**Kick-off: steering servo for 1/8-scale radio-controlled cars**

Our customer, a large maker of ready-built cars, needs a digital high-torque hobby servo to steer its heavy off-road models. Supply terms and price are reopened every year against rival offers, so the ratings and the fit in the chassis are not ours to trade. Plan for 20,000 a year.

**Performance at 6 V**
- 2.16 N m at stall (22 kg at 10 mm), for 1 s at a time; 0.65 N m for good
- 545 deg/s without load
- Travel 60 degrees either side as a rule, 80 for some linkages
- Free play at the horn 1 degree at most
- Jammed wheels stall it often, on a 20 mm horn, without lasting damage

**Fit**
- Body 40 x 20 mm at most, through the chassis; a notch 10 mm wide and 6 mm deep at the output end clears the lead
- Four rubber grommets, 4.4 mm at the neck, on 48 x 10 mm; they slip in from the ends
- Room from the mounting face: 38 mm below, 17 mm above
- Output axis 10 mm from the body's middle
- Horn: 23-tooth spline, 5.9 mm across, 3.5 mm long, M3 screw
- 90 g at most with lead

**Supply and signal**
- 4.8 to 6 V and 1 to 2 ms pulses from the receiver, 170 mm away, on 0.64 mm square pins at 2.54 mm

**Use**
- Mud, dust, splashes and hard knocks; no diving
- The customer's service desk changes worn gears with a screwdriver, without soldering. The motor may be changed complete.
- A flat of 12 x 9 mm on top for the customer's label

We have moulding, machining, gear cutting, presswork, a toolroom and an electronics line. Regular suppliers cover castings, sintered and powder-metal parts, extrusions, springs, rubber, heat treatment, plating, motors and bearings.

**Design reasoning**

**What 22 kg on a short horn means inside**

22 kg at 10 mm is 2.16 N m. On the 20 mm horn that is 108 N at the rod; on a 10 mm horn it is 216 N. No-load speed is 545 / 6 = 91 rpm. A coreless motor 17 mm across and 24 mm long runs at 15,200 rpm and gives 18.5 mN m at 5 A. The speeds ask for 167:1, and at 70% efficiency the torque follows: 0.0185 x 167 x 0.7 = 2.16 N m.

At 6 V, 5 A allows 1.2 ohm in all. The winding takes 1.1, so lead, bridge and shunts share 0.1 ohm. That is tight, and 25 K warmer the winding alone takes 1.21 ohm.

**Standing the motor up**

The motor stands with its pinion up. Laid along the case it would be 17 mm high instead of 24. But it is 28.1 mm long with its shaft, and beside the potentiometer under the output only 23 mm remain. Below the potentiometer it would save no height, and it would need a right-angle gear pair. Standing, every gear is a plain spur.

**167:1 in a 20 mm width**

Three stages would average 5.5:1. With 11 teeth on the last pinion, the last wheel needs 60 teeth and is 0.5 x 61.2 = 30.6 mm across. Four stages fit: 10:44 and 13:47 at module 0.3, 10:35 at 0.4 and 11:33 at 0.5. The output wheel is then 17.1 mm across its tips and clears the cover by about a quarter of a millimetre.

At stall its teeth carry 2.16 / 8.25 mm = 262 N. Over module times face, 0.5 x 4 mm, that is 131 MPa, or roughly 400 MPa with the form factor. All gears after the motor pinion are therefore case-hardened 16MnCr5.

**Finding a place for the second gear**

Gears 1 and 3 share a centre pin. Gear 2 could turn round the output shaft, but a pinion with a 6 mm bore needs about 20 teeth at module 0.4 instead of 10, which halves its ratio. So gear 2 gets its own pin on a tower above the motor pinion. Its wheel is shaped like a hat: the rim lies low, in mesh with gear 1, and the hollow hub clears the tower by 0.3 mm.

One place is close. The first pinion's tip circle passes the output wheel's by 11 - 2.37 - 8.55 = 0.08 mm, and end play can let them overlap in height. A 0.5 mm bevel on the upper ends of the pinion's teeth makes room.

The centre pin is 2.49 mm, in 100Cr6. At stall gear 3 pushes it with 262 + 113 = 375 N. Taken as one point load, with the pin held at the middles of its bushes, that gives about 760 MPa, against a yield point of about 1,700 MPa when hardened; fatigue from stalls to both sides has to be worked out. A 2 mm pin would see nearly twice that.

**Where the horn's pull lands**

The output gear runs in two 6 x 10 x 3 ball bearings. The lower one sits inside the gear, on a hollow stub of the gear deck; placed wholly under the teeth it would add more than 1 mm of height. It is pressed into the gear and slides on the stub with 0.015 mm of play: pressed onto the stub, it would overlap gear 1's wheel by 0.8 mm and trap it. The potentiometer's shaft comes up through the stub, and an acetal insert grips it without play.

The bearings are 8.9 mm apart. With the tooth force of 279 N and the 20 mm horn's 108 N in their worst directions:
- upper: 71 + 170 = 241 N
- lower: 208 + 62 = 270 N

With a 10 mm horn the upper one sees about 410 N. The static rating is about 220 N, so stall passes it. A bearing 1 mm wider would push down into the end stop, or make the servo taller; one more than 10.6 mm across could not pass the end stops on its way into the cover. Taller it must be: both bearings need a size rated above their load at stall, and 17 - 14.7 = 2.3 mm is free above. Size, hub, cover and end stops have to be worked out, and stall tests must prove them.

**Stopping without denting plastic**

The controller keeps to 90 degrees a side; hard stops stand at 95. A flat lug on the output wheel meets two abutments in the cover over about 1.9 x 2.3 mm. The force is 2.16 / 6.2 mm = 348 N, or 79 MPa. Damp PA6-GF30 yields at about 100 MPa, less when warm, and a knock can exceed stall: the contact area must be worked out for both. A round pin would touch along a line and dent the glass-filled nylon.

**A case that sheds heat and keeps mud out**

At the steady 1.5 A the winding makes 1.5² x 1.1 = 2.5 W. Through a nylon wall 1.45 mm thick that costs about 10 K, and nylon would not spread it. So the middle case is aluminium 6063-T6, bored 0.1 mm wider than the motor and filled with heat-sink paste. Base, deck and cover are PA6-GF30.

Four 2 x 34 mm screws clamp the stack face to face. A 0.6 mm ring in each seam is squeezed by 25%. There is a ring on the output shaft and one under each screw head, and a squeezed grommet on the lead.

**Processes at 20,000 a year**

- Base, deck and cover are injection moulded. This asks for thin walls, here mostly 0.9 to 1.7 mm, and 0.6 to 1 degree of draft, and forms posts, seats and stops in one shot. The deck's bearing stub is then to be machined to size.
- The middle case is a sawn extrusion. Everything in it runs straight through; only the steps at its ends and the motor bore are cut.
- Wheels and pinions are turned and hobbed separately, then pressed together, because a hob cutting a pinion would run into a wheel beside it. Gears 2 and 3 are lapped to 0.01 mm of play on their pins, an extra bench operation that keeps down play at the horn.
- The output gear is metal injection moulded with its spline, lug and pocket; its teeth are hobbed and its bearing seats ground. Nickel keeps off rust.
- Pins are headed from wire, then hardened and ground. The bushes are turned brass; so is the motor pinion, which is then hobbed.

Motor, potentiometer, bearings, O-rings, screws and connectors are bought.

**Board, lead and current**

The board, 16 x 33.6 mm, lies under the motor, soldered to its tags. Its free end sits between a foam pad and the grommet. The controller allows 5 A for 1.5 s, then folds back to 1.5 A, within the plug's 3 A steady and 5 A peak. The lead has three 1.4 mm cores and is about 190 mm long outside the grommet. No cable crosses a moving joint.

**Building and opening it**

Lead, board and motor are soldered together on the bench and set into the base. The middle case slides over them. The potentiometer is plugged in, and the deck is seated and screwed to the motor. Centre pin, gear 1, gear 2, the output gear with its lower bearing, and gear 3 follow from above, then the cover and four screws from below. For service the same screws free the cover, and gear 3, the output gear with its lower bearing, gear 2 and gear 1 lift out in that order. A spare output gear comes with its lower bearing and insert pressed in. The motor pinion is pressed on and goes with its motor, which is changed together with board and lead.

**Check against the brief**

- 2.16 N m at stall for 1 s: missed with a warm winding, and met cold only if the guessed 70% holds; 1.5 s is allowed. The new motor must give more torque per watt; efficiency and circuit resistance to be tested.
- 0.65 N m for good: 2.16 x 1.5 / 5 = 0.65, with nothing to spare on that 70%; the steady limit must rise, and heating is to be tested.
- 545 deg/s: missed. 15,200 / 167 = 91 rpm just reaches it, with nothing left for the drag of gears and seal, so it will fall short; by how much is to be tested. The motor must be wound faster by what the drag takes; as it then needs more than 5 A at stall, its current limit has to be worked out again. With as much copper in the winding it still takes about 5² x 1.2 = 30 W, so through the chopping bridge the lead draws 5 A as before; that is the plug's peak, and to be measured.
- Travel 60 and 80 degrees: met, stops at 95; the potentiometer covers 220 in all.
- Free play 1 degree: the teeth as cut give 0.55 and the pins add to it. About 0.75 is expected from these, and the lower bearing's sliding fit adds up to 0.015 / 8.25 = 0.0018 rad, or 0.1 degree. That makes about 0.85. The 0.15 degree left, 0.0026 rad, lets the moulded stub come out 0.0026 x 8.25 = 0.02 mm thinner than drawn and no more. Moulding commonly varies by more, so the stub must be machined to size; to be tested.
- Repeated stall without damage: missed on paper, 270 N against a bearing rating of about 220 N; the larger bearings must go in first, then bearings and winding heat are to be tested.
- Body: 40 x 20 mm as drawn, the limit itself, so met only if every tolerance goes downward; the grommet stands out 4.9 mm into the notch.
- Room: met, 34 mm below the mounting face and 14.7 mm above; the larger bearings may add 2.3 mm at most.
- Grommets, output axis, spline and M3 thread: met as given.
- Mass: met, 80 g.
- Supply, pulses and plug: met by design, but for the plug's peak current with the faster motor, which is to be measured; at 4.8 V expect about 1.7 N m at stall.
- Lead: met, about 190 mm.
- Mud and splashes: every opening is sealed; to be tested. I claim no water rating.
- Knocks: not shown; their load on teeth, bearings and stops has to be worked out, then tested.
- Gear change: met for gears 1 to 3 and the output gear, with four screws and no soldering; the motor pinion is changed with its motor.
- Label: met, 13.2 x 10.4 mm.
- 20,000 a year: the processes chosen suit it, but bench hours and cost are still to be worked out.

There is no brake, so the steering goes free when the supply is cut.

The model that follows does not yet have these, and both hold up its release:
- the larger output bearings
- the faster motor, with more torque per watt and new peak and steady current limits

design.py (build123d, millimetres) builds the pieces and their assembly, and ends with product, the parts list, where each made piece names the folder of its shop programs. Its other words: bodies: what moves as one, the first standing still; joins: how the copies of a body hold; joints: a tree, each at 0 in the pose drawn; stops: copies that meet at the end of a range; couples: gears, screws, belts and cables; cables: drawn only; order: each copy with the way it comes from, and how far; show: about six seconds of the product at work; part_of: the larger machine; yearly: how many are made in a year; spec: the ratings, loads, sizes and flows of such a product; drives: what moves each axis; tools: tool points with their payload. Part 1 of 2:

FILE: design.py
"""Digital high-torque servo for 1/8-scale cars: coreless motor, four steel spur stages, potentiometer feedback."""

from math import acos, atan, cos, degrees, pi, radians, sin, tan

from build123d import *


# Case: width along x, length along y, output and lead at +y
WIDTH, LENGTH, CORNER_R = 20, 40, 1.2
BASE_H, MIDDLE_H, COVER_H = 5, 22.3, 17.5
WALL = 1.2  # mouldings
DRAFT = 0.6
INSIDE_R = 0.4  # inside corners of mouldings
FIT = 0.1  # play a side at the case's spigots
LEAD_IN = 0.3
SCREW_INSET = 2.5  # case screws from the sides and ends
SCREW_D, SCREW_L, SCREW_THREAD_L, SCREW_PITCH = 2, 34, 8, 0.6
SCREW_HEAD_D, SCREW_HEAD_H = 3.5, 1.3
SCREW_CLEAR_D, SCREW_PILOT_D, SCREW_PILOT_L = 2.2, 1.75, 8
SCREW_RING_CORD, SCREW_GLAND_D, SCREW_GLAND_H = 0.5, 2.8, 0.7  # O-rings on the screws' shanks, under their heads
# Each seam ring lies stretched round a spigot, on top of the base or of the middle case; the next piece shuts the gland with a rebate.
# The screws clamp base, middle case, deck and cover face to face in one stack; the rebates' lips stand clear of it.
SEAM_CORD, GLAND_H, SEAM_GAP = 0.6, 0.45, 0.15  # 25% squeeze
REBATE_INSET, SPIGOT_INSET, CORNER_INSET = 0.35, 1.1, 2.1  # outer and inner wall of the gland, centres of its corners

# Middle case
MIDDLE_WALL, MOTOR_WALL, CHANNEL_D, CHANNEL_SLIT, LAND_R, DIE_R = 1.5, 1.5, 2.3, 1.4, 2.2, 0.4
SEAT_INSET, SEAT_R, SEAT_H = 1.4, 2, 0.4  # the deck's seat inside the spigot
POCKET_RAW_D, POCKET_D = 16.6, 17.1  # motor pocket as extruded and as bored

# Base
BASE_DRAFT, BASE_EDGE_R = 1, 0.3
FLOOR, BASE_WALL = 0.9, 1.7
COUNTERBORE_D, COUNTERBORE_H, BASE_POST_R = 3.6, 1.6, 2.6
TAB_W, TAB_T, TAB_H, SIDE_TAB_Y, END_TAB_X = 2, 0.9, 1.2, 13.7, 4.4  # tabs that enter the middle case
TAB_RIB_W = 3  # the ribs under the tabs join the screw posts
PAD_W, PAD_L, PAD_T, PAD_R, PAD_Y = 10, 3, 2, 0.8, 12.1  # foam under the board's free end, squeezed by a third

# Gear cover, heights from its sealing face
SKIRT, LIP_INSET = 1.1, 0.25  # wall at the lower edge, and the tip of its lip
EAR_Z, EAR_T, EAR_SPAN, EAR_R = 6.5, 2.5, 53, 1.5
MOUNT_X, MOUNT_Y, SEAT_D, THROAT = 10, 48, 4.4, 2.8  # standard servo mounting pattern, 48 x 10, for rubber grommets
RIB_T, RIB_H, RIB_L = 1.4, 2.6, 5.6
SHOULDER = [(20, 12.6), (15, 13), (7.5, 16.2), (-6, 13.5), (-20, 10.5)]  # y, z: end, foot of the sweep, crest, arc, end
BAND_W, BAND_H, BAND_DRAFT = 14.8, 16.5, 3
BAND_END_Y, BAND_FRONT_Y, BAND_BACK_Y = 19.6, 18.4, -16.3
COVE_H, COVE_SAG = 3.5, 0.4
LEDGE = [(19.4, 12.6), (18.5, 15.5), (7, 15.5), (-19.4, 12.1)]  # y, z: the step between band and shoulders, from the output end on
LEDGE_FRONT_W, LEDGE_BACK_W, LEDGE_R = 17.4, 16.4, 0.4
EDGE_R, SHOULDER_R, BAND_R = 0.4, 0.9, 0.6
BOSS_D, SHAFT_HOLE_D = 14.4, 6.3
LABEL_W, LABEL_L, LABEL_T, LABEL_R, LABEL_Y, LABEL_GAP = 13.2, 10.4, 0.2, 0.6, -10.5, 0.1
COVER_POST_R, HOUSING_W, STOP_ROOM_D, STOP_INNER_R, STOP_L = 1.7, 13.4, 15, 5.2, 3.3
HOLD_DOWN_Y = 3  # ribs that keep the deck's rim from lifting
DOWEL_GRIP = 0.03  # the four screw posts dowel the cover to the deck: each is so tight in its socket
RING_CORD, RING_ROOM_D, RING_ROOM_H, RING_LEAD_IN = 0.8, 7.35, 1.1, 0.2  # shaft O-ring, 15% squeeze

# Gear deck, heights from its underside
DECK_T, DECK_STEP, DECK_H, DECK_RIM, DECK_RIM_H = 1.3, 0.5, 2.6, 1, 3.2  # plate, step into its seat, thrust face under gear 1, rim
DECK_RIB_T, DECK_RIB_H, STUB_RIB_H, KEEL_H, KEEL_Y = 1.6, 2.2, 3.8, 3.2, 1.6  # ribs under the first wheel, round the stub and underneath
SPRUE_Y, SPRUE_D = 3, 1.2  # stub of the sprue, in the middle of the underside
TOWER_D, TOWER_H, TOWER_ROOM_H, TOWER_CAP_D, TOWER_CAP_H = 7.4, 6, 4.5, 5.2, 7.3
SHOULDER_D, POT_SHAFT_HOLE_D = 7.2, 3.3  # under the lower bearing
POT_DROP, POT_COLLAR_D, POT_BOSS_D, POT_PILOT_D, POT_PILOT_L = 3.5, 7.2, 3.4, 1.3, 5
PILOT_PLAY = 0.02  # a side, round the motor's boss and the potentiometer's bush

# Gear train: 20 degree involutes, pinions shifted out and wheels in
OUTPUT_Y = 10
STAGES = [(0.3, 10, 44), (0.3, 13, 47), (0.4, 10, 35), (0.5, 11, 33)]  # module, pinion, wheel, from the motor on
WHEEL_FACE = [1, 1.4, 2.4, 4]
WHEEL_BORE, WHEEL_PRESS = [3.3, 3.2, 4.5], [0.025, 0.025, 0.03]  # bores H6, spigots h6 and so much larger
PRESSURE_ANGLE, SHIFT = 20, 0.4
BACKLASH = {0.3: 0.05, 0.4: 0.03, 0.5: 0.06}  # of a mesh by its module, half off each gear, before hardening and the output gear's plating
GEAR_GAP, END_PLAY, RUN_GAP, GEAR_CHAMFER = 0.3, 0.1, 0.05, 0.1
STACK_GAP = 0.5  # between gears that pass over each other; their end play takes half of it at most
TIP_BEVEL = 0.5  # 45 degrees on the upper ends of the first pinion's teeth, where the output wheel's tips pass
HAT_D, HAT_ROOM_D, HAT_T = 10, 8, 2  # hollow hub of wheel 2 over the tower
MOTOR_PINION_L = 2.5
CENTRE_BORE, TOWER_BORE, PIN_PLAY, PIN_CHAMFER = 2.5, 2, 0.01, 0.2  # gears 2 and 3, lapped, and reamed bushes on ground pins
FIRST_BORE = 2.55  # gear 1 runs free as reamed: it is the fastest, and its play hardly reaches the horn
PIN_COLLAR_D, PIN_COLLAR_T = 3.2, 0.4  # on the tower pin: its stop, and gear 2's thrust face
PIN_BUSH_D, TOWER_BUSH_D, BUSH_L, BUSH_LIP, BUSH_FLANGE_T, BUSH_WALL = 4.5, 3.4, 2.1, 0.4, 0.4, 1.5
SEAT_GRIP, PIN_GRIP = 0.03, 0.02  # of the moulded seats on bushes and bearings, and on the tower pin; a bush's knurl rises above it

# Output gear
SPLINE_TEETH, SPLINE_D, SPLINE_L, SPLINE_TOP = 23, 5.9, 3.5, 48.7
SPLINE_ROOT_D, SPLINE_LAND, SPLINE_CHAMFER = 5.2, 0.12, 0.2
HORN_SCREW, HORN_THREAD_L, HORN_DRILL_D, HORN_DRILL_L = 3, 6, 2.5, 7.5  # M3
HUB_D, NECK_D, NECK_R, OUTPUT_PLAY = 13, 6.8, 0.5, 0.15
JOURNAL_PLAY, JOURNAL_LEAD_IN = 0.015, 0.5  # on the deck's stub, and on the journal before plating, which leaves 0.005
INSERT_D, INSERT_L, INSERT_WALL, KEY_W, KEY_R = 5, 2.2, 0.8, 1.2, 3.1  # acetal insert that drives the potentiometer
INSERT_GRIP, FLAT_GRIP = 0.08, 0.04  # in the gear's pocket, and on the shaft's flat
LUG_W, LUG_R, LUG_H, SWING = 2, 7.2, 2.7, 95  # stop lug on the wheel's top
BEARING_BORE, BEARING_D, BEARING_W, INNER_RING_D, RELIEF_D, RELIEF_H = 6, 10, 3, 7.3, 8.8, 0.2  # MR106ZZ
LIP_T = 0.6  # cover over the O-ring

# Motor and potentiometer
MOTOR_D, MOTOR_L, MOTOR_CAP_L, MOTOR_BOSS_D, MOTOR_BOSS_H, MOTOR_SHAFT_D, MOTOR_SHAFT_L = 17, 24, 2.5, 5, 1, 1.5, 4.1
KNURL_D, KNURL_L = 1.54, 2  # eight straight ridges on the motor's shaft, which cut into the brass pinion's bore
MOTOR_SCREW_D, MOTOR_SCREW_L, MOTOR_SCREW_SPAN, MOTOR_THREAD_L, MOTOR_CLEAR_D = 1.6, 4, 11, 3.5, 1.8
TAG_SPAN, TAG_T, TAG_L = 10, 0.3, 1.5
TAG_W, TAG_HOLE_D = (1.6, 1), (1.8, 1.2)  # plus and minus differ, so that the board fits one way only
POT_W, POT_L, POT_H, POT_EAR_T, POT_BUSH_D, POT_BUSH_H, POT_SHAFT_D = 9.5, 11, 4.5, 0.6, 5, 3, 3
POT_SCREW_D, POT_SCREW_L, POT_SCREW_SPAN = 1.7, 5, 13.2
POT_TAG_PITCH, POT_TAG_OFFSET, POT_TAG_L = 2, 4.5, 2.5
POT_FLAT, POT_PEG_D, POT_PEG_H, POT_PEG_OFFSET = 0.7, 1.2, 1.2, 4.6  # one flat clocks the shaft and a peg the body

VOLTS, STALL_TORQUE, MOTOR_OHMS = 6, 2.16, 1.1
STALL_A, STEADY_A = 5, 1.5

# Board
BOARD_W, BOARD_L, BOARD_T, BOARD_GAP = 16, 33.6, 0.8, 0.3
LEAD_HOLE_D, LEAD_HOLE_PITCH, LEAD_HOLE_Y = 1, 2.2, 14.8
SOCKET_X, SOCKET_Y, POT_WIRE_D, POT_LOOP_R = 4.2, 10.4, 0.8, 2.6
SOCKET_W, SOCKET_L, SOCKET_H, SOCKET_WALL, SOCKET_PITCH, MATED_H = 2.9, 5, 4.25, 0.5, 1, 6.3  # JST SH, 3 ways, top entry

# Lead, grommet and plug
CORE_D = 1.4
GROMMET_W, GROMMET_H, GROMMET_LIP, GROMMET_LIP_T, GROMMET_TAIL, GROMMET_R = 6, 3, 0.8, 0.9, 4, 0.5  # as it sits in its notch
GROMMET_SQUEEZE, RIBBON_WEB = 0.18, 0.7  # moulded so much larger a side, so that it seals and grips the lead
CHEEK_W, CHEEK_L = 1.3, 1.6  # on the grommet, which hold the board's end down on its foam
PLUG_L, PLUG_W, PLUG_T, PLUG_PITCH, PLUG_KEY = 13, 7.9, 2.6, 2.54, 0.6  # JR-type servo plug for 0.64 square pins at 2.54
COLLAR_L, COLLAR_W = 3.4, 8.8
LATCH_L, LATCH_W, WINDOW_L, CAVITY, PIN_ENTRY = 3, 1.2, 4.9, 1.9, 0.9
CONTACT_BOX, CONTACT_T, CRIMP_L, PLUG_FRONT_T = 1.7, 0.2, 3, 1
PLUG_X, PLUG_Y, PLUG_HEADING = -16, -48.4, -6
LEAD_PATH = [(0, 30, 3.6, -10), (-1.6, 36.5, 3.9, -20), (-6.3, 40.6, 3.9, -8), (-12.6, 42.9, 3.6, 12), (-26.9, 44.9, 3, 30),
             (-43.8, 41.6, 3, 50), (-51.2, 37, 3.2, 64), (-56.6, 31, 3.6, 70), (-61.4, 22, 4, 76), (-66.3, 11, 4.5, 82),
             (-70.1, 0.8, 5, 90), (-71.3, -7.5, 5.5, 92), (-69.5, -15, 6, 92), (-65.7, -22, 6.2, 90), (-59.7, -29.2, 6.3, 90),
             (-50.5, -36.4, 6.3, 90), (-39.4, -42.7, 6, 90), (-30.2, -46.2, 5.5, 90)]  # x, y, z, roll from flat to on edge

# Places that follow from the sizes
CENTRES = [module * (pinion + wheel) / 2 for module, pinion, wheel in STAGES]
RATIOS = [wheel / pinion for module, pinion, wheel in STAGES]
CENTRE_Y = OUTPUT_Y - CENTRES[3]
TOWER_Y = CENTRE_Y - CENTRES[2]
MOTOR_Y = CENTRE_Y - CENTRES[0]
SCREW_X, SCREW_Y = WIDTH / 2 - SCREW_INSET, LENGTH / 2 - SCREW_INSET
REBATE_H = GLAND_H - SEAM_GAP
MIDDLE_Z = BASE_H + SEAM_GAP
DECK_Z = MIDDLE_Z + MIDDLE_H - SEAT_H
COVER_Z = DECK_Z + GLAND_H
BOARD_Z = DECK_Z - MOTOR_L - BOARD_T
LEAD_Z = BASE_H - GROMMET_H / 2
POT_Z = DECK_Z - POT_DROP
RING_ROOM_Z = COVER_Z + COVER_H - LIP_T - RING_ROOM_H
UPPER_BEARING_Z = RING_ROOM_Z - BEARING_W
GEAR_TOP = UPPER_BEARING_Z - GEAR_GAP - RUN_GAP
WHEEL_1_Z = DECK_Z + DECK_H + END_PLAY
WHEEL_2_Z = WHEEL_1_Z + WHEEL_FACE[0] + STACK_GAP
WHEEL_3_Z = GEAR_TOP - WHEEL_FACE[2]
HAT_TOP = WHEEL_3_Z - STACK_GAP
PINION_2_Z = DECK_Z + TOWER_CAP_H + PIN_COLLAR_T + END_PLAY
PINION_3_Z = WHEEL_2_Z + WHEEL_FACE[1] + STACK_GAP
LOWER_BEARING_Z = WHEEL_2_Z
OUTPUT_Z = LOWER_BEARING_Z + OUTPUT_PLAY
OUTPUT_WHEEL_Z = PINION_3_Z - OUTPUT_Z
OUTPUT_L = SPLINE_TOP - OUTPUT_Z
INSERT_Z = OUTPUT_Z + BEARING_W + RELIEF_H
COVER_BUSH_Z = GEAR_TOP + END_PLAY
PIN_TOP = COVER_BUSH_Z + BUSH_FLANGE_T + BUSH_L - 2 * END_PLAY
TOWER_SEAT_L = TOWER_CAP_H - TOWER_ROOM_H - END_PLAY
TOWER_PIN_Z = DECK_Z + TOWER_CAP_H - TOWER_SEAT_L
CENTRE_PIN_L, TOWER_PIN_L = PIN_TOP - DECK_Z, PIN_TOP - TOWER_PIN_Z
PINION_BORES = [FIRST_BORE, TOWER_BORE, CENTRE_BORE]
PINION_LENGTHS = [(WHEEL_FACE[0], PINION_3_Z - RUN_GAP - WHEEL_1_Z - WHEEL_FACE[0]),
                  (HAT_TOP - PINION_2_Z, GEAR_TOP - HAT_TOP),
                  (WHEEL_FACE[2], WHEEL_3_Z - PINION_3_Z)]  # spigot, teeth
LEAD_HOLES = [(k * LEAD_HOLE_PITCH, LEAD_HOLE_Y) for k in (1, 0, -1)]  # signal, supply, ground
TAG_HOLES = [(k * TAG_SPAN / 2, MOTOR_Y) for k in (-1, 1)]  # plus, minus
UP = (Align.CENTER, Align.CENTER, Align.MIN)
DOWN = (Align.CENTER, Align.CENTER, Align.MAX)


def level(z):
    return Plane.XY.offset(z)


def widening(height, angle=DRAFT):
    """What a drafted face gains a side over that height."""
    return height * tan(radians(angle))


def tip_diameter(module, teeth, shift):
    return module * (teeth + 2 + 2 * shift)


def tooth_outline(module, teeth, shift):
    """Involute teeth, 2.25 modules deep, one of them on +x."""
    pitch_r, tip_r = module * teeth / 2, tip_diameter(module, teeth, shift) / 2
    base_r, root_r = pitch_r * cos(radians(PRESSURE_ANGLE)), tip_r - 2.25 * module
    thickness = module * (pi / 2 + 2 * shift * tan(radians(PRESSURE_ANGLE))) - BACKLASH[module] / 2
    foot_r = root_r + 0.3 * module

    def involute(r):
        return tan(acos(base_r / r)) - acos(base_r / r)

    def flank(r, side):
        half_gap = pi / teeth - thickness / (2 * pitch_r) - involute(pitch_r) + involute(max(r, base_r))
        return r * cos(half_gap), side * r * sin(half_gap)

    radii = [foot_r + (tip_r + 0.1 * module - foot_r) * share for share in (0, 0.15, 0.35, 0.65, 1)]
    with BuildSketch() as gap:
        with BuildLine():
            for side in (-1, 1):
                Spline([flank(r, side) for r in radii])
            ThreePointArc(flank(foot_r, -1), (root_r, 0), flank(foot_r, 1))
            Polyline(flank(radii[-1], -1), (tip_r + module, 0), flank(radii[-1], 1))
        make_face()
    with BuildSketch() as outline:
        Circle(tip_r)
        with PolarLocations(0, teeth, start_angle=180 / teeth):
            add(gap.sketch, mode=Mode.SUBTRACT)
    return outline.sketch


def case_outline(inset):
    """The case's plan drawn in by inset."""
    with BuildSketch() as plan:
        RectangleRounded(WIDTH - 2 * inset, LENGTH - 2 * inset, max(CORNER_INSET - inset, INSIDE_R))
    return plan.sketch


def corner_blocks(radius):
    """The four corners of the plan, reaching that far inside the case screws."""
    with BuildSketch() as blocks:
        with GridLocations(WIDTH, LENGTH, 2, 2):
            RectangleRounded(2 * (SCREW_INSET + radius), 2 * (SCREW_INSET + radius), radius)
    return blocks.sketch


def screw_places():
    return GridLocations(2 * SCREW_X, 2 * SCREW_Y, 2, 2)


def above_shoulders(drop=0):
    """Side view of all that lies above the cover's shoulders."""
    end, foot, crest, middle, back = [(y, z - drop) for y, z in SHOULDER]
    with BuildSketch(Plane.YZ) as air:
        with BuildLine():
            arc = ThreePointArc(crest, middle, back)
            flat = Line(foot, end)
            Spline(crest, foot, tangents=(-(arc % 0), flat % 0))
            Polyline(end, (end[0] + 1, end[1]), (end[0] + 1, COVER_H), (back[0] - 1, COVER_H), (back[0] - 1, back[1]), back)
        make_face()
    return air.sketch


def cover_band(wall=0):
    """The raised band along the cover's top, or with wall the room under it."""
    top, foot = BAND_H - wall, EAR_Z + EAR_T
    end, front, back = BAND_END_Y - wall, BAND_FRONT_Y - wall, BAND_BACK_Y + wall
    with BuildPart() as band:
        with BuildSketch(Plane.YZ):
            with BuildLine():
                Polyline((back, top), (front, top), (end, SHOULDER[0][1] - wall), (end + 0.1, foot), (-end - 0.1, foot), (-end, top - COVE_H))
                SagittaArc((-end, top - COVE_H), (back, top), -COVE_SAG)
            make_face()
        extrude(amount=WIDTH / 2, both=True)
        with BuildSketch(Plane.XZ.shift_origin((0, 0, foot))):
            Trapezoid(BAND_W - 2 * wall + 2 * widening(top - foot, BAND_DRAFT), COVER_H - foot, 90 - BAND_DRAFT, align=(Align.CENTER, Align.MIN))
        extrude(amount=LENGTH, both=True, mode=Mode.INTERSECT)
        if not wall:
            fillet([e for e in band.edges() if e.center().Z > foot + 0.1 and abs(e.center().X) > 1], BAND_R)
    return band.part


def cover_ledge():
    """The rounded step along each side of the band; it sinks into the shoulders beside the boss."""
    foot = EAR_Z + EAR_T
    with BuildPart() as ledge:
        with BuildSketch(level(foot)):
            Trapezoid(LEDGE_FRONT_W, LENGTH, 90 - degrees(atan((LEDGE_FRONT_W - LEDGE_BACK_W) / 2 / LENGTH)), rotation=180)
        extrude(amount=COVER_H - foot, taper=BAND_DRAFT)
        with BuildSketch(Plane.YZ):
            Polygon((LEDGE[0][0] + 0.1, foot), *LEDGE, (LEDGE[-1][0] - 0.1, foot), align=None)
        extrude(amount=WIDTH / 2, both=True, mode=Mode.INTERSECT)
        fillet([e for e in ledge.edges() if e.center().Z > foot + 0.1 and abs(e.center().X) > 1], LEDGE_R)
    return ledge.part


def cover_room():
    """The gear chamber inside the cover."""
    ceiling, bush_face = UPPER_BEARING_Z - COVER_Z, COVER_BUSH_Z + BUSH_FLANGE_T - COVER_Z
    post_foot, stop_foot = DECK_T - GLAND_H, WHEEL_3_Z - COVER_Z
    wheel_room = tip_diameter(STAGES[2][0], STAGES[2][2], -SHIFT) / 2 + GEAR_GAP
    with BuildPart() as room:
        extrude(case_outline(SKIRT), BAND_H, taper=DRAFT)
        extrude(above_shoulders(WALL), WIDTH, both=True, mode=Mode.SUBTRACT)
        add(cover_band(WALL))
        with Locations((0, OUTPUT_Y, EAR_Z)):
            Cone(STOP_ROOM_D / 2 + widening(ceiling - EAR_Z), STOP_ROOM_D / 2, ceiling - EAR_Z, align=UP)
        with Locations((0, CENTRE_Y, EAR_Z)):  # room for the third wheel
            Cone(wheel_room + widening(ceiling - EAR_Z), wheel_room, ceiling - EAR_Z, align=UP)
        # bearing housing
        with BuildSketch(level(COVER_H)):
            with Locations((0, OUTPUT_Y)):
                RegularPolygon(HOUSING_W / 2, 8, major_radius=False, rotation=22.5)
                Rectangle(HOUSING_W / 3, LENGTH / 2, align=(Align.CENTER, Align.MIN))
        extrude(amount=ceiling - COVER_H, taper=DRAFT, mode=Mode.SUBTRACT)
        # bosses for the bushes, tied to the housing by a rib; a cross rib leads the centre pin's load into both side walls
        with BuildSketch(level(COVER_H)):
            with Locations((0, TOWER_Y)):
                Circle(TOWER_BUSH_D / 2 + BUSH_WALL)
                Rectangle(WALL, CENTRE_Y - TOWER_Y, align=(Align.CENTER, Align.MIN))
            with Locations((0, CENTRE_Y)):
                Circle(PIN_BUSH_D / 2 + BUSH_WALL)
                Rectangle(2 * WALL, OUTPUT_Y - CENTRE_Y, align=(Align.CENTER, Align.MIN))
                Rectangle(WIDTH, BUSH_WALL)
        extrude(amount=bush_face - COVER_H, mode=Mode.SUBTRACT)
        # screw posts
        with BuildSketch(level(COVER_H)):
            add(corner_blocks(COVER_POST_R + widening(COVER_H - post_foot)))
        extrude(amount=post_foot - COVER_H, taper=DRAFT, mode=Mode.SUBTRACT)
        # ribs that hold down the deck's rim
        with BuildSketch(level(COVER_H)):
            with Locations((0, HOLD_DOWN_Y)), GridLocations(WIDTH, 0, 2, 1):
                Rectangle(2 * (SKIRT + FIT + DECK_RIM), WALL + 2 * widening(COVER_H))
        extrude(amount=DECK_RIM_H - GLAND_H + RUN_GAP - COVER_H, taper=DRAFT, mode=Mode.SUBTRACT)
        # abutments for the stop lug
        for side in (-1, 1):
            with BuildSketch(Plane(origin=(0, OUTPUT_Y, COVER_H), x_dir=(side * sin(radians(SWING)), cos(radians(SWING)), 0))):
                with Locations((STOP_INNER_R, -side * (LUG_W + STOP_L) / 2)):
                    Rectangle(WIDTH / 2 - STOP_INNER_R, STOP_L, align=(Align.MIN, Align.CENTER))
            extrude(amount=stop_foot - COVER_H, mode=Mode.SUBTRACT)
    return room.part


def make_gear_cover():
    seat_z, bush_face = UPPER_BEARING_Z - COVER_Z, COVER_BUSH_Z + BUSH_FLANGE_T - COVER_Z
    with BuildPart() as ears:
        with BuildSketch(level(EAR_Z)):
            RectangleRounded(WIDTH, EAR_SPAN, EAR_R)
        extrude(amount=EAR_T, taper=DRAFT)
        fillet(ears.edges().group_by(Axis.Z)[-1], EDGE_R)
        with BuildSketch(level(EAR_Z)):
            with GridLocations(MOUNT_X, MOUNT_Y, 2, 2):
                Circle(SEAT_D / 2)
            with GridLocations(MOUNT_X, MOUNT_Y + SEAT_D, 2, 2):
                Rectangle(THROAT, SEAT_D)
        extrude(amount=EAR_T, mode=Mode.SUBTRACT)
        with BuildSketch(Plane.YZ):
            for side in (-1, 1):
                root, top = side * (LENGTH / 2 - 0.5), EAR_Z + EAR_T
                corners = [(root, top), (side * (LENGTH / 2 + RIB_L), top), (root, top + RIB_H)]
                Polygon(*corners[::side], align=None)
        extrude(amount=RIB_T / 2, both=True)
    with BuildPart() as cover:
        with BuildSketch(level(EAR_Z)) as plan:
            RectangleRounded(WIDTH, LENGTH, CORNER_R)
        extrude(amount=BAND_H - EAR_Z, taper=DRAFT)
        extrude(above_shoulders(), WIDTH, both=True, mode=Mode.SUBTRACT)
        fillet([e for e in cover.edges() if e.bounding_box().min.Z > EAR_Z + 1 and max(abs(e.center().X) - WIDTH / 2, abs(e.center().Y) - LENGTH / 2) > -1], SHOULDER_R)
        extrude(plan.sketch, -EAR_Z - REBATE_H, taper=DRAFT)
        with BuildSketch(level(-REBATE_H)):  # rebate for the seam ring, bevelled to make its lip stout
            add(case_outline(LIP_INSET))
        extrude(amount=REBATE_H, taper=45, mode=Mode.SUBTRACT)
        add(ears.part)
        add([cover_ledge(), cover_band()])
        with Locations((0, OUTPUT_Y, BAND_H - 1)):
            Cylinder(BOSS_D / 2, COVER_H - BAND_H + 1, align=UP)
        fillet(cover.edges().group_by(Axis.Z)[-1], EDGE_R)
        with BuildSketch(level(BAND_H)):
            with Locations((0, LABEL_Y)):
                RectangleRounded(LABEL_W + 2 * LABEL_GAP, LABEL_L + 2 * LABEL_GAP, LABEL_R + LABEL_GAP)
        extrude(amount=-LABEL_T, mode=Mode.SUBTRACT)
        add(cover_room(), mode=Mode.SUBTRACT)
        with Locations((0, OUTPUT_Y, seat_z)):  # bearing seat and O-ring gland
            Cylinder((BEARING_D - SEAT_GRIP) / 2, BEARING_W, align=UP, mode=Mode.SUBTRACT)
            Cone((BEARING_D - SEAT_GRIP) / 2 + LEAD_IN, (BEARING_D - SEAT_GRIP) / 2, LEAD_IN, align=UP, mode=Mode.SUBTRACT)
            Cylinder(RELIEF_D / 2, BEARING_W + RELIEF_H, align=UP, mode=Mode.SUBTRACT)
            Cylinder(RING_ROOM_D / 2, BEARING_W + RING_ROOM_H, align=UP, mode=Mode.SUBTRACT)
            Cylinder(SHAFT_HOLE_D / 2, COVER_H, align=UP, mode=Mode.SUBTRACT)
            with Locations((0, 0, BEARING_W + RELIEF_H)):
                Cone(RING_ROOM_D / 2 + RING_LEAD_IN, RING_ROOM_D / 2, RING_LEAD_IN, align=UP, mode=Mode.SUBTRACT)
        for y, seat_d in ((CENTRE_Y, PIN_BUSH_D), (TOWER_Y, TOWER_BUSH_D)):
            with Locations((0, y, bush_face)):
                Cylinder(seat_d / 2, BUSH_L, align=UP, mode=Mode.SUBTRACT)
                Cone(seat_d / 2 + PIN_CHAMFER, seat_d / 2, PIN_CHAMFER, align=UP, mode=Mode.SUBTRACT)
        with Locations((0, 0, DECK_T - GLAND_H)), screw_places():
            Cone(SCREW_PILOT_D / 2, SCREW_PILOT_D / 2 - widening(SCREW_PILOT_L), SCREW_PILOT_L, align=UP, mode=Mode.SUBTRACT)
            Cone(SCREW_PILOT_D / 2 + LEAD_IN, SCREW_PILOT_D / 2, LEAD_IN, align=UP, mode=Mode.SUBTRACT)
    return cover.part


def make_label():
    with BuildPart() as label:
        with BuildSketch():
            RectangleRounded(LABEL_W, LABEL_L, LABEL_R)
        extrude(amount=LABEL_T)
    return label.part


def middle_section():
    """The extruded section: motor pocket, electronics bay and four open screw channels."""
    with BuildSketch() as bay:
        with Locations((0, MOTOR_Y + MOTOR_D / 4)):
            Rectangle(WIDTH - 2 * MIDDLE_WALL, LENGTH / 2 - MIDDLE_WALL - MOTOR_Y - MOTOR_D / 4, align=(Align.CENTER, Align.MIN))
        add(corner_blocks(LAND_R), mode=Mode.SUBTRACT)
        with Locations((0, MOTOR_Y)):
            Circle(MOTOR_D / 2 + MOTOR_WALL, mode=Mode.SUBTRACT)
        fillet(bay.vertices().group_by(Axis.Y)[0], 2 * DIE_R)
        fillet(bay.vertices().filter_by(lambda v: v.Y > 0 and max(abs(v.X) - SCREW_X, v.Y - SCREW_Y) > DIE_R), DIE_R)
        for side in (-1, 1):
            with Locations((side * SCREW_X, SCREW_Y)):
                Circle(CHANNEL_D / 2)
                Rectangle(LAND_R + 1, CHANNEL_SLIT, rotation=270 - side * 45, align=(Align.MIN, Align.CENTER))
    with BuildSketch() as pocket:
        with Locations((0, MOTOR_Y)):
            Circle(POCKET_RAW_D / 2)
        with Locations((0, -SCREW_Y)):
            SlotCenterToCenter(2 * SCREW_X, CHANNEL_D)
        fillet(pocket.vertices().filter_by(lambda v: v.Y < -SCREW_Y + CHANNEL_D and 1 < abs(v.X) < SCREW_X - 1 and v.Y > -SCREW_Y), DIE_R)
    with BuildSketch() as section:
        RectangleRounded(WIDTH, LENGTH, CORNER_R)
        add([bay.sketch, pocket.sketch], mode=Mode.SUBTRACT)
    return section.sketch


def make_middle_case():
    with BuildPart() as case:
        extrude(middle_section(), MIDDLE_H)
        extrude(case_outline(REBATE_INSET), REBATE_H, mode=Mode.SUBTRACT)  # rebate for the lower seam ring
        with BuildSketch(level(MIDDLE_H)):  # spigot for the upper one, with the deck's seat inside it
            Rectangle(WIDTH, LENGTH)
            add(case_outline(SPIGOT_INSET), mode=Mode.SUBTRACT)
            RectangleRounded(WIDTH - 2 * SEAT_INSET, LENGTH - 2 * SEAT_INSET, SEAT_R)
        extrude(amount=-SEAT_H, mode=Mode.SUBTRACT)
        with Locations((0, MOTOR_Y)):
            Cylinder(POCKET_D / 2, MIDDLE_H, align=UP, mode=Mode.SUBTRACT)
        with Locations((0, MOTOR_Y, REBATE_H)):
            Cone(POCKET_D / 2 + LEAD_IN, POCKET_D / 2, LEAD_IN, align=UP, mode=Mode.SUBTRACT)
    return case.part


def tab_places():
    """Middles of the outer faces of the base's tabs; local +y points to the wall."""
    x, y = WIDTH / 2 - MIDDLE_WALL - FIT, LENGTH / 2 - MIDDLE_WALL - FIT
    return [Location((side * x, SIDE_TAB_Y), -side * 90) for side in (-1, 1)] + [Location((side * END_TAB_X, -y), 180) for side in (-1, 1)]


def grommet_notch():
    """The notch in the base's end wall"""
    with BuildSketch(Plane.XZ.offset(-LENGTH / 2)) as notch:
        with Locations((0, BASE_H)):
            RectangleRounded(GROMMET_W, 2 * GROMMET_H, GROMMET_R)
    return notch.sketch


def make_base():
    spigot_top = BASE_H + GLAND_H
    with BuildPart() as room:
        with BuildSketch(level(spigot_top)):
            add(case_outline(BASE_WALL))
            add(corner_blocks(BASE_POST_R), mode=Mode.SUBTRACT)
        extrude(amount=FLOOR - spigot_top, taper=BASE_DRAFT)
        below_rim = [e for e in room.edges() if e.center().Z < BASE_H - 1]
        fillet([e for e in below_rim if e.center().Z < FLOOR + 1 or abs(e.center().X) > SCREW_X or abs(e.center().Y) > SCREW_Y], INSIDE_R)
    with BuildPart() as base:
        with BuildSketch(level(BASE_H)):
            RectangleRounded(WIDTH, LENGTH, CORNER_R)
        extrude(amount=-BASE_H, taper=BASE_DRAFT)
        fillet(base.edges().group_by(Axis.Z)[0], BASE_EDGE_R)
        with BuildSketch(level(BASE_H)):  # spigot for the seam ring; it lands in the middle case's rebate
            add(case_outline(SPIGOT_INSET))
        extrude(amount=GLAND_H)
        add(room.part, mode=Mode.SUBTRACT)
        with BuildSketch(level(FLOOR)):
            with Locations(*tab_places()), Locations((0, -TAB_T / 2)):
                Rectangle(TAB_RIB_W, TAB_T + 0.2)
        extrude(amount=spigot_top - FLOOR, taper=BASE_DRAFT)
        with BuildSketch(level(spigot_top)):
            with Locations(*tab_places()):
                Rectangle(TAB_W, TAB_T, align=(Align.CENTER, Align.MAX))
        extrude(amount=TAB_H)
        chamfer(base.edges().group_by(Axis.Z)[-1], LEAD_IN)
        extrude(grommet_notch(), 2 * BASE_WALL, mode=Mode.SUBTRACT)
        with screw_places():
            Cylinder(COUNTERBORE_D / 2, COUNTERBORE_H, align=UP, mode=Mode.SUBTRACT)
            Cylinder(SCREW_GLAND_D / 2, COUNTERBORE_H + SCREW_GLAND_H, align=UP, mode=Mode.SUBTRACT)
            Cylinder(SCREW_CLEAR_D / 2, spigot_top, align=UP, mode=Mode.SUBTRACT)
    return base.part


def make_insulating_pad():
    with BuildPart() as pad:
        with BuildSketch():
            RectangleRounded(PAD_W, PAD_L, PAD_R)
        extrude(amount=PAD_T)
    return pad.part


def tower_room():
    """The bore that centres the motor's boss and houses its pinion."""
    with BuildPart() as room:
        with Locations((0, MOTOR_Y)):
            boss_r = MOTOR_BOSS_D / 2 + PILOT_PLAY
            Cone(boss_r + widening(MOTOR_BOSS_H), boss_r - widening(TOWER_ROOM_H - MOTOR_BOSS_H), TOWER_ROOM_H, align=UP)
    return room.part


def make_gear_deck():
    bearing_z, span = LOWER_BEARING_Z - DECK_Z, WIDTH - 2 * MIDDLE_WALL
    bush_face, socket_r, pin_seat_r = DECK_H - BUSH_FLANGE_T, COVER_POST_R - DOWEL_GRIP, (TOWER_BORE - PIN_PLAY - PIN_GRIP) / 2
    wheel_room = tip_diameter(STAGES[0][0], STAGES[0][2], -SHIFT) / 2 + GEAR_GAP
    with BuildPart() as tower:
        with BuildSketch(level(DECK_T)):
            with Locations((0, TOWER_Y)):
                Circle(TOWER_D / 2)
        extrude(amount=TOWER_H - DECK_T, taper=DRAFT)
        with Locations((0, TOWER_Y, TOWER_H)):
            Cylinder(TOWER_CAP_D / 2, TOWER_CAP_H - TOWER_H, align=UP)
        with Locations((0, CENTRE_Y, DECK_T)):
            Cone(wheel_room, wheel_room + widening(TOWER_CAP_H), TOWER_CAP_H, align=UP, mode=Mode.SUBTRACT)
    with BuildPart() as rim:  # it runs round the inside of each of the cover's posts, as its socket
        with BuildSketch(level(DECK_T)):
            add(case_outline(SKIRT + FIT))
        extrude(amount=DECK_RIM_H - DECK_T)
        chamfer(rim.edges().group_by(Axis.Z)[-1], PIN_CHAMFER)
        with BuildSketch(level(DECK_T)):
            add(case_outline(SKIRT + FIT + DECK_RIM))
            add(corner_blocks(socket_r + DECK_RIM), mode=Mode.SUBTRACT)
        extrude(amount=DECK_RIM_H, mode=Mode.SUBTRACT)
        with BuildSketch(level(DECK_RIM_H)):
            add(corner_blocks(socket_r + widening(DECK_RIM_H - DECK_T)))
        extrude(amount=DECK_T - DECK_RIM_H, taper=DRAFT, mode=Mode.SUBTRACT)
        with BuildSketch(level(DECK_RIM_H)):
            add(corner_blocks(socket_r + LEAD_IN))
        extrude(amount=-2 * LEAD_IN, taper=30, mode=Mode.SUBTRACT)
    with BuildPart() as deck:
        extrude(case_outline(SEAT_INSET + RUN_GAP), DECK_STEP)
        with BuildSketch(level(DECK_STEP)):
            add(case_outline(SKIRT + FIT))
        extrude(amount=DECK_T - DECK_STEP)
        extrude(corner_blocks(SCREW_CLEAR_D / 2), DECK_T, mode=Mode.SUBTRACT)
        add(rim.part)
        with BuildSketch(level(DECK_T)):
            with Locations((0, CENTRE_Y)):
                Rectangle(span, DECK_RIB_T)
                Rectangle(2 * DECK_RIB_T, OUTPUT_Y - CENTRE_Y, align=(Align.CENTER, Align.MIN))
        extrude(amount=DECK_RIB_H - DECK_T)
        with BuildSketch(level(DECK_T)):
            with Locations((0, OUTPUT_Y)):
                Rectangle(span, 2 * DECK_RIB_T)
                Rectangle(DECK_RIB_T, LENGTH / 2 - MIDDLE_WALL - OUTPUT_Y, align=(Align.CENTER, Align.MIN))
        extrude(amount=STUB_RIB_H - DECK_T)
        add(tower.part)
        with Locations((0, CENTRE_Y, DECK_T)):
            Cylinder(PIN_BUSH_D / 2 + BUSH_WALL, bush_face - DECK_T, align=UP)
        with Locations((0, OUTPUT_Y, DECK_T)):  # hollow stub for the lower bearing
            Cone(SHOULDER_D / 2 + widening(bearing_z - DECK_T), SHOULDER_D / 2, bearing_z - DECK_T, align=UP)
        with BuildSketch(level(bearing_z)):
            with Locations((0, OUTPUT_Y)):  # the bearing slides on it, and lifts out with the output gear
                Circle((BEARING_BORE - JOURNAL_PLAY) / 2)
        extrude(amount=BEARING_W)
        chamfer(deck.edges(Select.LAST).group_by(Axis.Z)[-1], LEAD_IN)
        with Locations((0, OUTPUT_Y)):  # collar and bosses for the potentiometer
            Cone(POT_COLLAR_D / 2, POT_COLLAR_D / 2 + widening(POT_DROP), POT_DROP, align=DOWN)
            with GridLocations(POT_SCREW_SPAN, 0, 2, 1):
                Cone(POT_BOSS_D / 2, POT_BOSS_D / 2 + widening(POT_DROP), POT_DROP, align=DOWN)
            with Locations((0, POT_PEG_OFFSET)):
                Cone(POT_BOSS_D / 2, POT_BOSS_D / 2 + widening(POT_DROP), POT_DROP, align=DOWN)
        with BuildSketch():
            with Locations((0, OUTPUT_Y)):
                Rectangle(POT_SCREW_SPAN, DECK_RIB_T)
            with Locations((0, KEEL_Y)):
                Rectangle(DECK_RIB_T, LENGTH / 2 - 2 * MIDDLE_WALL - KEEL_Y, align=(Align.CENTER, Align.MIN))
        extrude(amount=-KEEL_H, taper=DRAFT)
        with Locations((0, SPRUE_Y)):
            Cylinder(SPRUE_D / 2, POT_DROP, align=DOWN)
        with BuildSketch():
            with Locations(*tab_places()):
                Rectangle(TAB_W, TAB_T, align=(Align.CENTER, Align.MAX))
        extrude(amount=-TAB_H)
        chamfer(deck.edges(Select.LAST).group_by(Axis.Z)[0], LEAD_IN)
        with Locations((0, OUTPUT_Y, -POT_DROP)):
            Cylinder(POT_BUSH_D / 2 + PILOT_PLAY, POT_DROP, align=UP, mode=Mode.SUBTRACT)
            Cone(POT_BUSH_D / 2 + LEAD_IN, POT_BUSH_D / 2, LEAD_IN, align=UP, mode=Mode.SUBTRACT)
            Cone(POT_SHAFT_HOLE_D / 2 + widening(2 * TOWER_H), POT_SHAFT_HOLE_D / 2, 2 * TOWER_H, align=UP, mode=Mode.SUBTRACT)
            with GridLocations(POT_SCREW_SPAN, 0, 2, 1):
                Cylinder(POT_PILOT_D / 2, POT_PILOT_L, align=UP, mode=Mode.SUBTRACT)
            with Locations((0, POT_PEG_OFFSET)):
                Cylinder(POT_PEG_D / 2 + FIT, KEEL_H, align=UP, mode=Mode.SUBTRACT)
        add(tower_room(), mode=Mode.SUBTRACT)
        with Locations((0, MOTOR_Y)):
            Cone(MOTOR_BOSS_D / 2 + LEAD_IN, MOTOR_BOSS_D / 2, LEAD_IN, align=UP, mode=Mode.SUBTRACT)
            with GridLocations(MOTOR_SCREW_SPAN, 0, 2, 1):
                Cylinder(MOTOR_CLEAR_D / 2, DECK_T, align=UP, mode=Mode.SUBTRACT)
        with Locations((0, TOWER_Y, TOWER_CAP_H)):
            Cylinder(pin_seat_r, TOWER_CAP_H - TOWER_ROOM_H, align=DOWN, mode=Mode.SUBTRACT)
            Cone(pin_seat_r, pin_seat_r + PIN_CHAMFER, PIN_CHAMFER, align=DOWN, mode=Mode.SUBTRACT)
        with Locations((0, CENTRE_Y, bush_face)):
            Cylinder(PIN_BUSH_D / 2, bush_face, align=DOWN, mode=Mode.SUBTRACT)
            Cone(PIN_BUSH_D / 2, PIN_BUSH_D / 2 + PIN_CHAMFER, PIN_CHAMFER, align=DOWN, mode=Mode.SUBTRACT)
    return deck.part


def plain_wheel(stage):
    module, _, teeth = STAGES[stage]
    with BuildPart() as wheel:
        extrude(tooth_outline(module, teeth, -SHIFT), WHEEL_FACE[stage])
        with Locations((0, 0, WHEEL_FACE[stage])):
            CounterSinkHole(WHEEL_BORE[stage] / 2, WHEEL_BORE[stage] / 2 + GEAR_CHAMFER, counter_sink_angle=90)
    return wheel.part


def make_wheel_1():
    return plain_wheel(0)


def make_wheel_2():
    module, _, teeth = STAGES[1]
    height = HAT_TOP - WHEEL_2_Z
    with BuildPart() as wheel:
        extrude(tooth_outline(module, teeth, -SHIFT), WHEEL_FACE[1])
        Cylinder(HAT_D / 2, height, align=UP)
        chamfer(wheel.edges().group_by(Axis.Z)[-1], LEAD_IN)
        Cylinder(HAT_ROOM_D / 2, height - HAT_T, align=UP, mode=Mode.SUBTRACT)
        with Locations((0, 0, height)):
            CounterSinkHole(WHEEL_BORE[1] / 2, WHEEL_BORE[1] / 2 + GEAR_CHAMFER, counter_sink_angle=90)
    return wheel.part


def make_wheel_3():
    return plain_wheel(2)


def pinion(gear):
    """The pinion of a compound gear: a spigot for its wheel from z = 0, then the teeth."""
    module, teeth, _ = STAGES[gear + 1]
    spigot, face = PINION_LENGTHS[gear]
    with BuildPart() as part:
        Cylinder((WHEEL_BORE[gear] + WHEEL_PRESS[gear]) / 2, spigot, align=UP)
        chamfer(part.edges().group_by(Axis.Z)[0], GEAR_CHAMFER)
        with BuildSketch(level(spigot)):
            add(tooth_outline(module, teeth, SHIFT))
        extrude(amount=face)
        with Locations(level(spigot + face), -Plane.XY):
            CounterSinkHole(PINION_BORES[gear] / 2, PINION_BORES[gear] / 2 + GEAR_CHAMFER, counter_sink_angle=90)
    return part.part


def make_pinion_1():
    module, teeth, _ = STAGES[1]
    length, top_r = sum(PINION_LENGTHS[0]), tip_diameter(module, teeth, SHIFT) / 2 - TIP_BEVEL
    with BuildPart() as part:
        add(pinion(0))
        Cone(top_r + length, top_r, length, align=UP, mode=Mode.INTERSECT)
    return part.part


def make_pinion_2():
    return pinion(1)


def make_pinion_3():
    return pinion(2)


def make_motor_pinion():
    module, teeth, _ = STAGES[0]
    with BuildPart() as part:
        extrude(tooth_outline(module, teeth, SHIFT), MOTOR_PINION_L)
        with Locations((0, 0, MOTOR_PINION_L)):
            CounterSinkHole(MOTOR_SHAFT_D / 2, MOTOR_SHAFT_D / 2 + GEAR_CHAMFER, counter_sink_angle=90)
    return part.part


def output_spline():
    """The serrations that take the horn, with their foot on z = 0; below it they run out on the journal's lead-in."""
    half_land = degrees(SPLINE_LAND / SPLINE_D)
    corners = [Vector(diameter / 2, 0).rotate(Axis.Z, 360 * (k + share) / SPLINE_TEETH + side * half_land)
               for k in range(SPLINE_TEETH) for share, diameter in ((0, SPLINE_D), (0.5, SPLINE_ROOT_D)) for side in (-1, 1)]
    length = SPLINE_L + JOURNAL_LEAD_IN
    with BuildPart() as spline:
        with BuildSketch(level(-JOURNAL_LEAD_IN)):
            Polygon(*corners, align=None)
        extrude(amount=length)
        with Locations((0, 0, -JOURNAL_LEAD_IN)):
            Cone(SPLINE_D / 2 - SPLINE_CHAMFER + length, SPLINE_D / 2 - SPLINE_CHAMFER, length, align=UP, mode=Mode.INTERSECT)
            Cone((BEARING_BORE - JOURNAL_PLAY) / 2, SPLINE_ROOT_D / 2 + RUN_GAP, JOURNAL_LEAD_IN, align=UP)
    return spline.part


def insert_outline(diameter, key_w, key_r):
    """The drive insert's plan, or its pocket's: a round with one key, on +x."""
    with BuildSketch() as outline:
        Circle(diameter / 2)
        Rectangle(key_r, key_w, align=(Align.MIN, Align.CENTER))
    return outline.sketch


def potentiometer_flat(grip=0):
    """The section of the potentiometer's shaft at its flat, which faces -x."""
    with BuildSketch() as section:
        Circle(POT_SHAFT_D / 2)
        with Locations((grip - POT_FLAT, 0)):
            Rectangle(POT_SHAFT_D, POT_SHAFT_D, align=(Align.MAX, Align.CENTER), mode=Mode.SUBTRACT)
    return section.sketch


def stop_lug():
    """The lug that meets the cover's abutments with its flanks; it stands on z = 0 and points along +x."""
    with BuildPart() as lug:
        with BuildSketch():
            Circle(LUG_R)
            Rectangle(LUG_R, LUG_W, align=(Align.MIN, Align.CENTER), mode=Mode.INTERSECT)
        extrude(amount=LUG_H)
    return lug.part


def make_output_gear():
    module, _, teeth = STAGES[3]
    wheel_top, neck_l = OUTPUT_WHEEL_Z + WHEEL_FACE[3], UPPER_BEARING_Z - PINION_3_Z - WHEEL_FACE[3]
    seat_r = BEARING_D / 2  # ground to the bearing's size; plating then gives 0.01 of grip
    with BuildPart() as gear:
        Cylinder(HUB_D / 2, wheel_top, align=UP)
        with Locations((0, 0, wheel_top)):
            Cone(NECK_D / 2 + widening(neck_l), NECK_D / 2, neck_l, align=UP)
        fillet(gear.edges().filter_by(GeomType.CIRCLE).group_by(Axis.Z)[1].sort_by(SortBy.RADIUS)[0], NECK_R)
        Cylinder((BEARING_BORE - JOURNAL_PLAY) / 2, OUTPUT_L - SPLINE_L - JOURNAL_LEAD_IN, align=UP)
        Cylinder(seat_r, BEARING_W, align=UP, mode=Mode.SUBTRACT)  # seat of the lower bearing
        Cone(seat_r + LEAD_IN, seat_r, LEAD_IN, align=UP, mode=Mode.SUBTRACT)
        Cylinder(RELIEF_D / 2, BEARING_W + RELIEF_H, align=UP, mode=Mode.SUBTRACT)
        with BuildSketch(level(INSERT_Z - OUTPUT_Z)):  # pocket for the drive insert
            add(insert_outline(INSERT_D, KEY_W, KEY_R))
        extrude(amount=INSERT_L, mode=Mode.SUBTRACT)
        with BuildSketch(level(OUTPUT_WHEEL_Z)):
            add(tooth_outline(module, teeth, -SHIFT))
            Circle(HUB_D / 2 - 1, mode=Mode.SUBTRACT)
        extrude(amount=WHEEL_FACE[3])
        with Locations((0, 0, wheel_top)):
            add(stop_lug())
        with Locations((0, 0, OUTPUT_L - SPLINE_L)):
            add(output_spline())
        with Locations((0, 0, OUTPUT_L)):
            CounterSinkHole(HORN_SCREW / 2, HORN_SCREW / 2 + SPLINE_CHAMFER, HORN_THREAD_L, 90)
            Cylinder(HORN_DRILL_D / 2, HORN_DRILL_L, align=DOWN, mode=Mode.SUBTRACT)
        with Locations((0, 0, OUTPUT_L - HORN_DRILL_L)):
            Cone(0, HORN_DRILL_D / 2, 0.3 * HORN_DRILL_D, align=DOWN, mode=Mode.SUBTRACT)
    return gear.part


def make_drive_insert():
    """Pressed into the output gear. The wall behind the flat stands free in the pocket, and springs on the potentiometer's shaft."""
    with BuildPart() as insert:
        with BuildSketch():
            add(insert_outline(INSERT_D + INSERT_GRIP, KEY_W - FIT, KEY_R - FIT))
            with Locations((-POT_FLAT - INSERT_WALL, 0)):
                Rectangle(INSERT_D, INSERT_D, align=(Align.MAX, Align.CENTER), mode=Mode.SUBTRACT)
        extrude(amount=INSERT_L)
        chamfer(insert.edges().group_by(Axis.Z)[-1], PIN_CHAMFER)
        extrude(potentiometer_flat(FLAT_GRIP), INSERT_L, mode=Mode.SUBTRACT)
        chamfer(insert.faces().sort_by(Axis.Z)[0].inner_wires()[0].edges(), LEAD_IN)
    return insert.part


def plain_pin(diameter, length):
    with BuildPart() as pin:
        Cylinder(diameter / 2, length, align=UP)
        chamfer(pin.edges().filter_by(GeomType.CIRCLE), PIN_CHAMFER)
    return pin.part


def make_centre_pin():
    return plain_pin(CENTRE_BORE - PIN_PLAY, CENTRE_PIN_L)


def make_tower_pin():
    with BuildPart() as pin:
        add(plain_pin(TOWER_BORE - PIN_PLAY, TOWER_PIN_L))
        with Locations((0, 0, TOWER_SEAT_L)):
            Cylinder(PIN_COLLAR_D / 2, PIN_COLLAR_T, align=UP)
    return pin.part

def flanged_bush(bore, seat_d):
    """The flange's thrust face lies on z = 0, the body below it."""
    with BuildPart() as bush:
        Cylinder((seat_d + SEAT_GRIP) / 2, BUSH_FLANGE_T + BUSH_L, align=DOWN)
        chamfer(bush.edges().group_by(Axis.Z)[0], PIN_CHAMFER)
        Cylinder(seat_d / 2 + BUSH_LIP, BUSH_FLANGE_T, align=DOWN)
        CounterSinkHole(bore / 2, bore / 2 + PIN_CHAMFER, counter_sink_angle=90)
    return bush.part


def make_pin_bush():
    return flanged_bush(CENTRE_BORE, PIN_BUSH_D)


def make_tower_bush():
    return flanged_bush(TOWER_BORE, TOWER_BUSH_D)


def make_bearing_inner_ring():
    with BuildPart() as ring:
        Cylinder(INNER_RING_D / 2, BEARING_W, align=UP)
        Hole(BEARING_BORE / 2)
        chamfer(ring.edges().filter_by(GeomType.CIRCLE).group_by(SortBy.RADIUS)[0], GEAR_CHAMFER)
    return ring.part


def make_bearing_outer_ring():
    """With the shields, which lie just below the ring's faces."""
    with BuildPart() as ring:
        Cylinder(BEARING_D / 2, BEARING_W, align=UP)
        chamfer(ring.edges().filter_by(GeomType.CIRCLE), GEAR_CHAMFER)
        Hole(INNER_RING_D / 2 + RUN_GAP)
        with Locations((0, 0, 0), (0, 0, BEARING_W)):
            Cylinder(RELIEF_D / 2, RELIEF_H, mode=Mode.SUBTRACT)
    return ring.part


def make_shaft_ring():
    with BuildPart() as ring:
        Torus((BEARING_BORE + RING_CORD) / 2, RING_CORD / 2)
    return ring.part


def make_screw_ring():
    with BuildPart() as ring:
        Torus((SCREW_D + SCREW_RING_CORD) / 2, SCREW_RING_CORD / 2)
    return ring.part


def make_seam_ring():
    """An O-ring as it lies on its spigot, stretched by 4%."""
    path = case_outline(SPIGOT_INSET - SEAM_CORD / 2).wire()
    with BuildPart() as ring:
        with BuildSketch(Plane(origin=path @ 0, x_dir=(0, 0, 1), z_dir=path % 0)):
            Circle(SEAM_CORD / 2)
        sweep(path=path)
    return ring.part


def make_motor():
    """The front face lies on z = 0, the can below it. The cap is open behind the shaft, so that an anvil backs it while the pinion is pressed on."""
    with BuildPart() as motor:
        Cylinder(MOTOR_D / 2, MOTOR_L - MOTOR_CAP_L, align=DOWN)
        chamfer(motor.edges().filter_by(GeomType.CIRCLE), LEAD_IN)
        Cylinder(MOTOR_D / 2 - 0.6, MOTOR_L, align=DOWN)
        Cylinder(MOTOR_BOSS_D / 2, MOTOR_BOSS_H, align=UP)
        for (x, _), width in zip(TAG_HOLES, TAG_W):
            with Locations((x, 0, -MOTOR_L)):
                Box(TAG_T, width, TAG_L, align=DOWN)
        with GridLocations(MOTOR_SCREW_SPAN, 0, 2, 1):
            Hole(MOTOR_SCREW_D / 2, MOTOR_THREAD_L)
        Hole(MOTOR_SHAFT_D / 2 + 0.02, MOTOR_L - MOTOR_CAP_L + RUN_GAP)
        Hole(MOTOR_SHAFT_D / 2 - PIN_CHAMFER)
    return motor.part


def make_motor_rotor():
    with BuildPart() as rotor:
        with Locations((0, 0, MOTOR_SHAFT_L)):
            Cylinder(MOTOR_SHAFT_D / 2, MOTOR_SHAFT_L + MOTOR_L - MOTOR_CAP_L, align=DOWN)
        chamfer(rotor.edges().group_by(Axis.Z)[-1], GEAR_CHAMFER)
        with Locations((0, 0, MOTOR_SHAFT_L - MOTOR_PINION_L + GEAR_CHAMFER)):  # the knurl, drawn plain over its crests
            Cylinder(KNURL_D / 2, KNURL_L, align=UP)
    return rotor.part


def make_potentiometer():
    """The mounting plate's face lies on z = 0, the body below it."""
    with BuildPart() as pot:
        with BuildSketch():
            RectangleRounded(POT_W, POT_L, 1)
        extrude(amount=-POT_H)
        with BuildSketch():
            SlotCenterToCenter(POT_SCREW_SPAN, POT_BOSS_D)
            with GridLocations(POT_SCREW_SPAN, 0, 2, 1):
                Circle(POT_SCREW_D / 2 + 0.1, mode=Mode.SUBTRACT)
        extrude(amount=-POT_EAR_T)
        Cylinder(POT_BUSH_D / 2, POT_BUSH_H, align=UP)
        with Locations((0, POT_PEG_OFFSET)):
            Cylinder(POT_PEG_D / 2, POT_PEG_H, align=UP)
        with Locations((0, -POT_TAG_OFFSET, -POT_H)), GridLocations(POT_TAG_PITCH, 0, 3, 1):
            Box(1, TAG_T, POT_TAG_L, align=DOWN)
        Hole(POT_SHAFT_D / 2 + 0.03, POT_BUSH_H + RUN_GAP)
    return pot.part


def make_potentiometer_shaft():
    flat_z = LOWER_BEARING_Z + BEARING_W - POT_Z
    with BuildPart() as shaft:
        with Locations((0, 0, -POT_BUSH_H)):
            Cylinder(POT_SHAFT_D / 2, POT_BUSH_H + flat_z, align=UP)
        with BuildSketch(level(flat_z)):
            add(potentiometer_flat())
        extrude(amount=INSERT_L + END_PLAY)
        chamfer(shaft.edges().group_by(Axis.Z)[-1], PIN_CHAMFER)
    return shaft.part


def sensor_way(play=0):
    """The socket's mouth, with two keys on its +x side."""
    with BuildSketch() as way:
        Rectangle(SOCKET_W - 2 * SOCKET_WALL + play, SOCKET_L - 2 * SOCKET_WALL + play)
        with Locations((SOCKET_W / 2 - SOCKET_WALL, 0)), GridLocations(0, 2 * SOCKET_PITCH, 1, 2):
            Rectangle(SOCKET_WALL, SOCKET_WALL, mode=Mode.SUBTRACT)
    return way.sketch


def make_sensor_socket():
    """Its pins and solder feet are left out"""
    with BuildPart() as socket:
        Box(SOCKET_W, SOCKET_L, SOCKET_H, align=UP)
        with BuildSketch(level(MATED_H - SOCKET_L)):
            add(sensor_way())
        extrude(amount=SOCKET_H, mode=Mode.SUBTRACT)
    return socket.part


def make_sensor_plug():
    """Drawn in the socket's frame; its contacts are left out"""
    with BuildPart() as plug:
        with BuildSketch(level(MATED_H - SOCKET_L)):
            add(sensor_way(PILOT_PLAY))
        extrude(amount=SOCKET_L)
        chamfer(plug.edges().group_by(Axis.Z)[0], GEAR_CHAMFER)
        with Locations((0, 0, MATED_H)):
            Box(SOCKET_W, SOCKET_L, SOCKET_PITCH, align=DOWN)
            with GridLocations(0, SOCKET_PITCH, 1, 3):
                Hole(POT_WIRE_D / 2, SOCKET_PITCH)
    return plug.part


def pan_head_screw(diameter, length, head_d, head_h, tip_d, point_l):
    with BuildPart() as screw:
        Cylinder(diameter / 2, length - point_l, align=DOWN)
        with Locations((0, 0, -length)):
            Cone(tip_d / 2, diameter / 2, point_l, align=UP)
        Cylinder(head_d / 2, head_h, align=UP)
        fillet(screw.edges().group_by(Axis.Z)[-1], head_h / 2)
        with BuildSketch(Plane.XZ, Plane.YZ):  # cross recess
            Polygon((-head_d / 10, head_h / 4), (head_d / 10, head_h / 4), (head_d / 3.5, head_h), (-head_d / 3.5, head_h), align=None)
        extrude(amount=head_d / 14, both=True, mode=Mode.SUBTRACT)
    return screw.part


def make_case_screw():
    return pan_head_screw(SCREW_D, SCREW_L, SCREW_HEAD_D, SCREW_HEAD_H, 1.2, 0.4)


def make_motor_screw():
    return pan_head_screw(MOTOR_SCREW_D, MOTOR_SCREW_L, 3.2, 1.3, 1.2, 0.2)


def make_potentiometer_screw():
    return pan_head_screw(POT_SCREW_D, POT_SCREW_L, 3.2, 1.4, 0.3, 1.4)


def board_outline():
    with BuildSketch() as outline:
        Rectangle(BOARD_W, BOARD_L)
        add(corner_blocks(BASE_POST_R + BOARD_GAP), mode=Mode.SUBTRACT)
        with Locations(*tab_places()[:2]):
            Rectangle(2 * TAB_W, 2 * (TAB_T + BOARD_GAP), mode=Mode.SUBTRACT)
    return outline.sketch


def make_board():
    with BuildPart() as board:
        extrude(board_outline(), BOARD_T)
        with Locations(*LEAD_HOLES):
            Hole(LEAD_HOLE_D / 2)
        for place, diameter in zip(TAG_HOLES, TAG_HOLE_D):
            with Locations(place):
                Hole(diameter / 2)
    return board.part


def ribbon_section():
    """The lead's three bonded cores, across y."""
    with BuildSketch(Plane.XZ) as ribbon:
        with GridLocations(CORE_D, 0, 3, 1):
            Circle(CORE_D / 2)
        Rectangle(2 * CORE_D, RIBBON_WEB)
    return ribbon.sketch
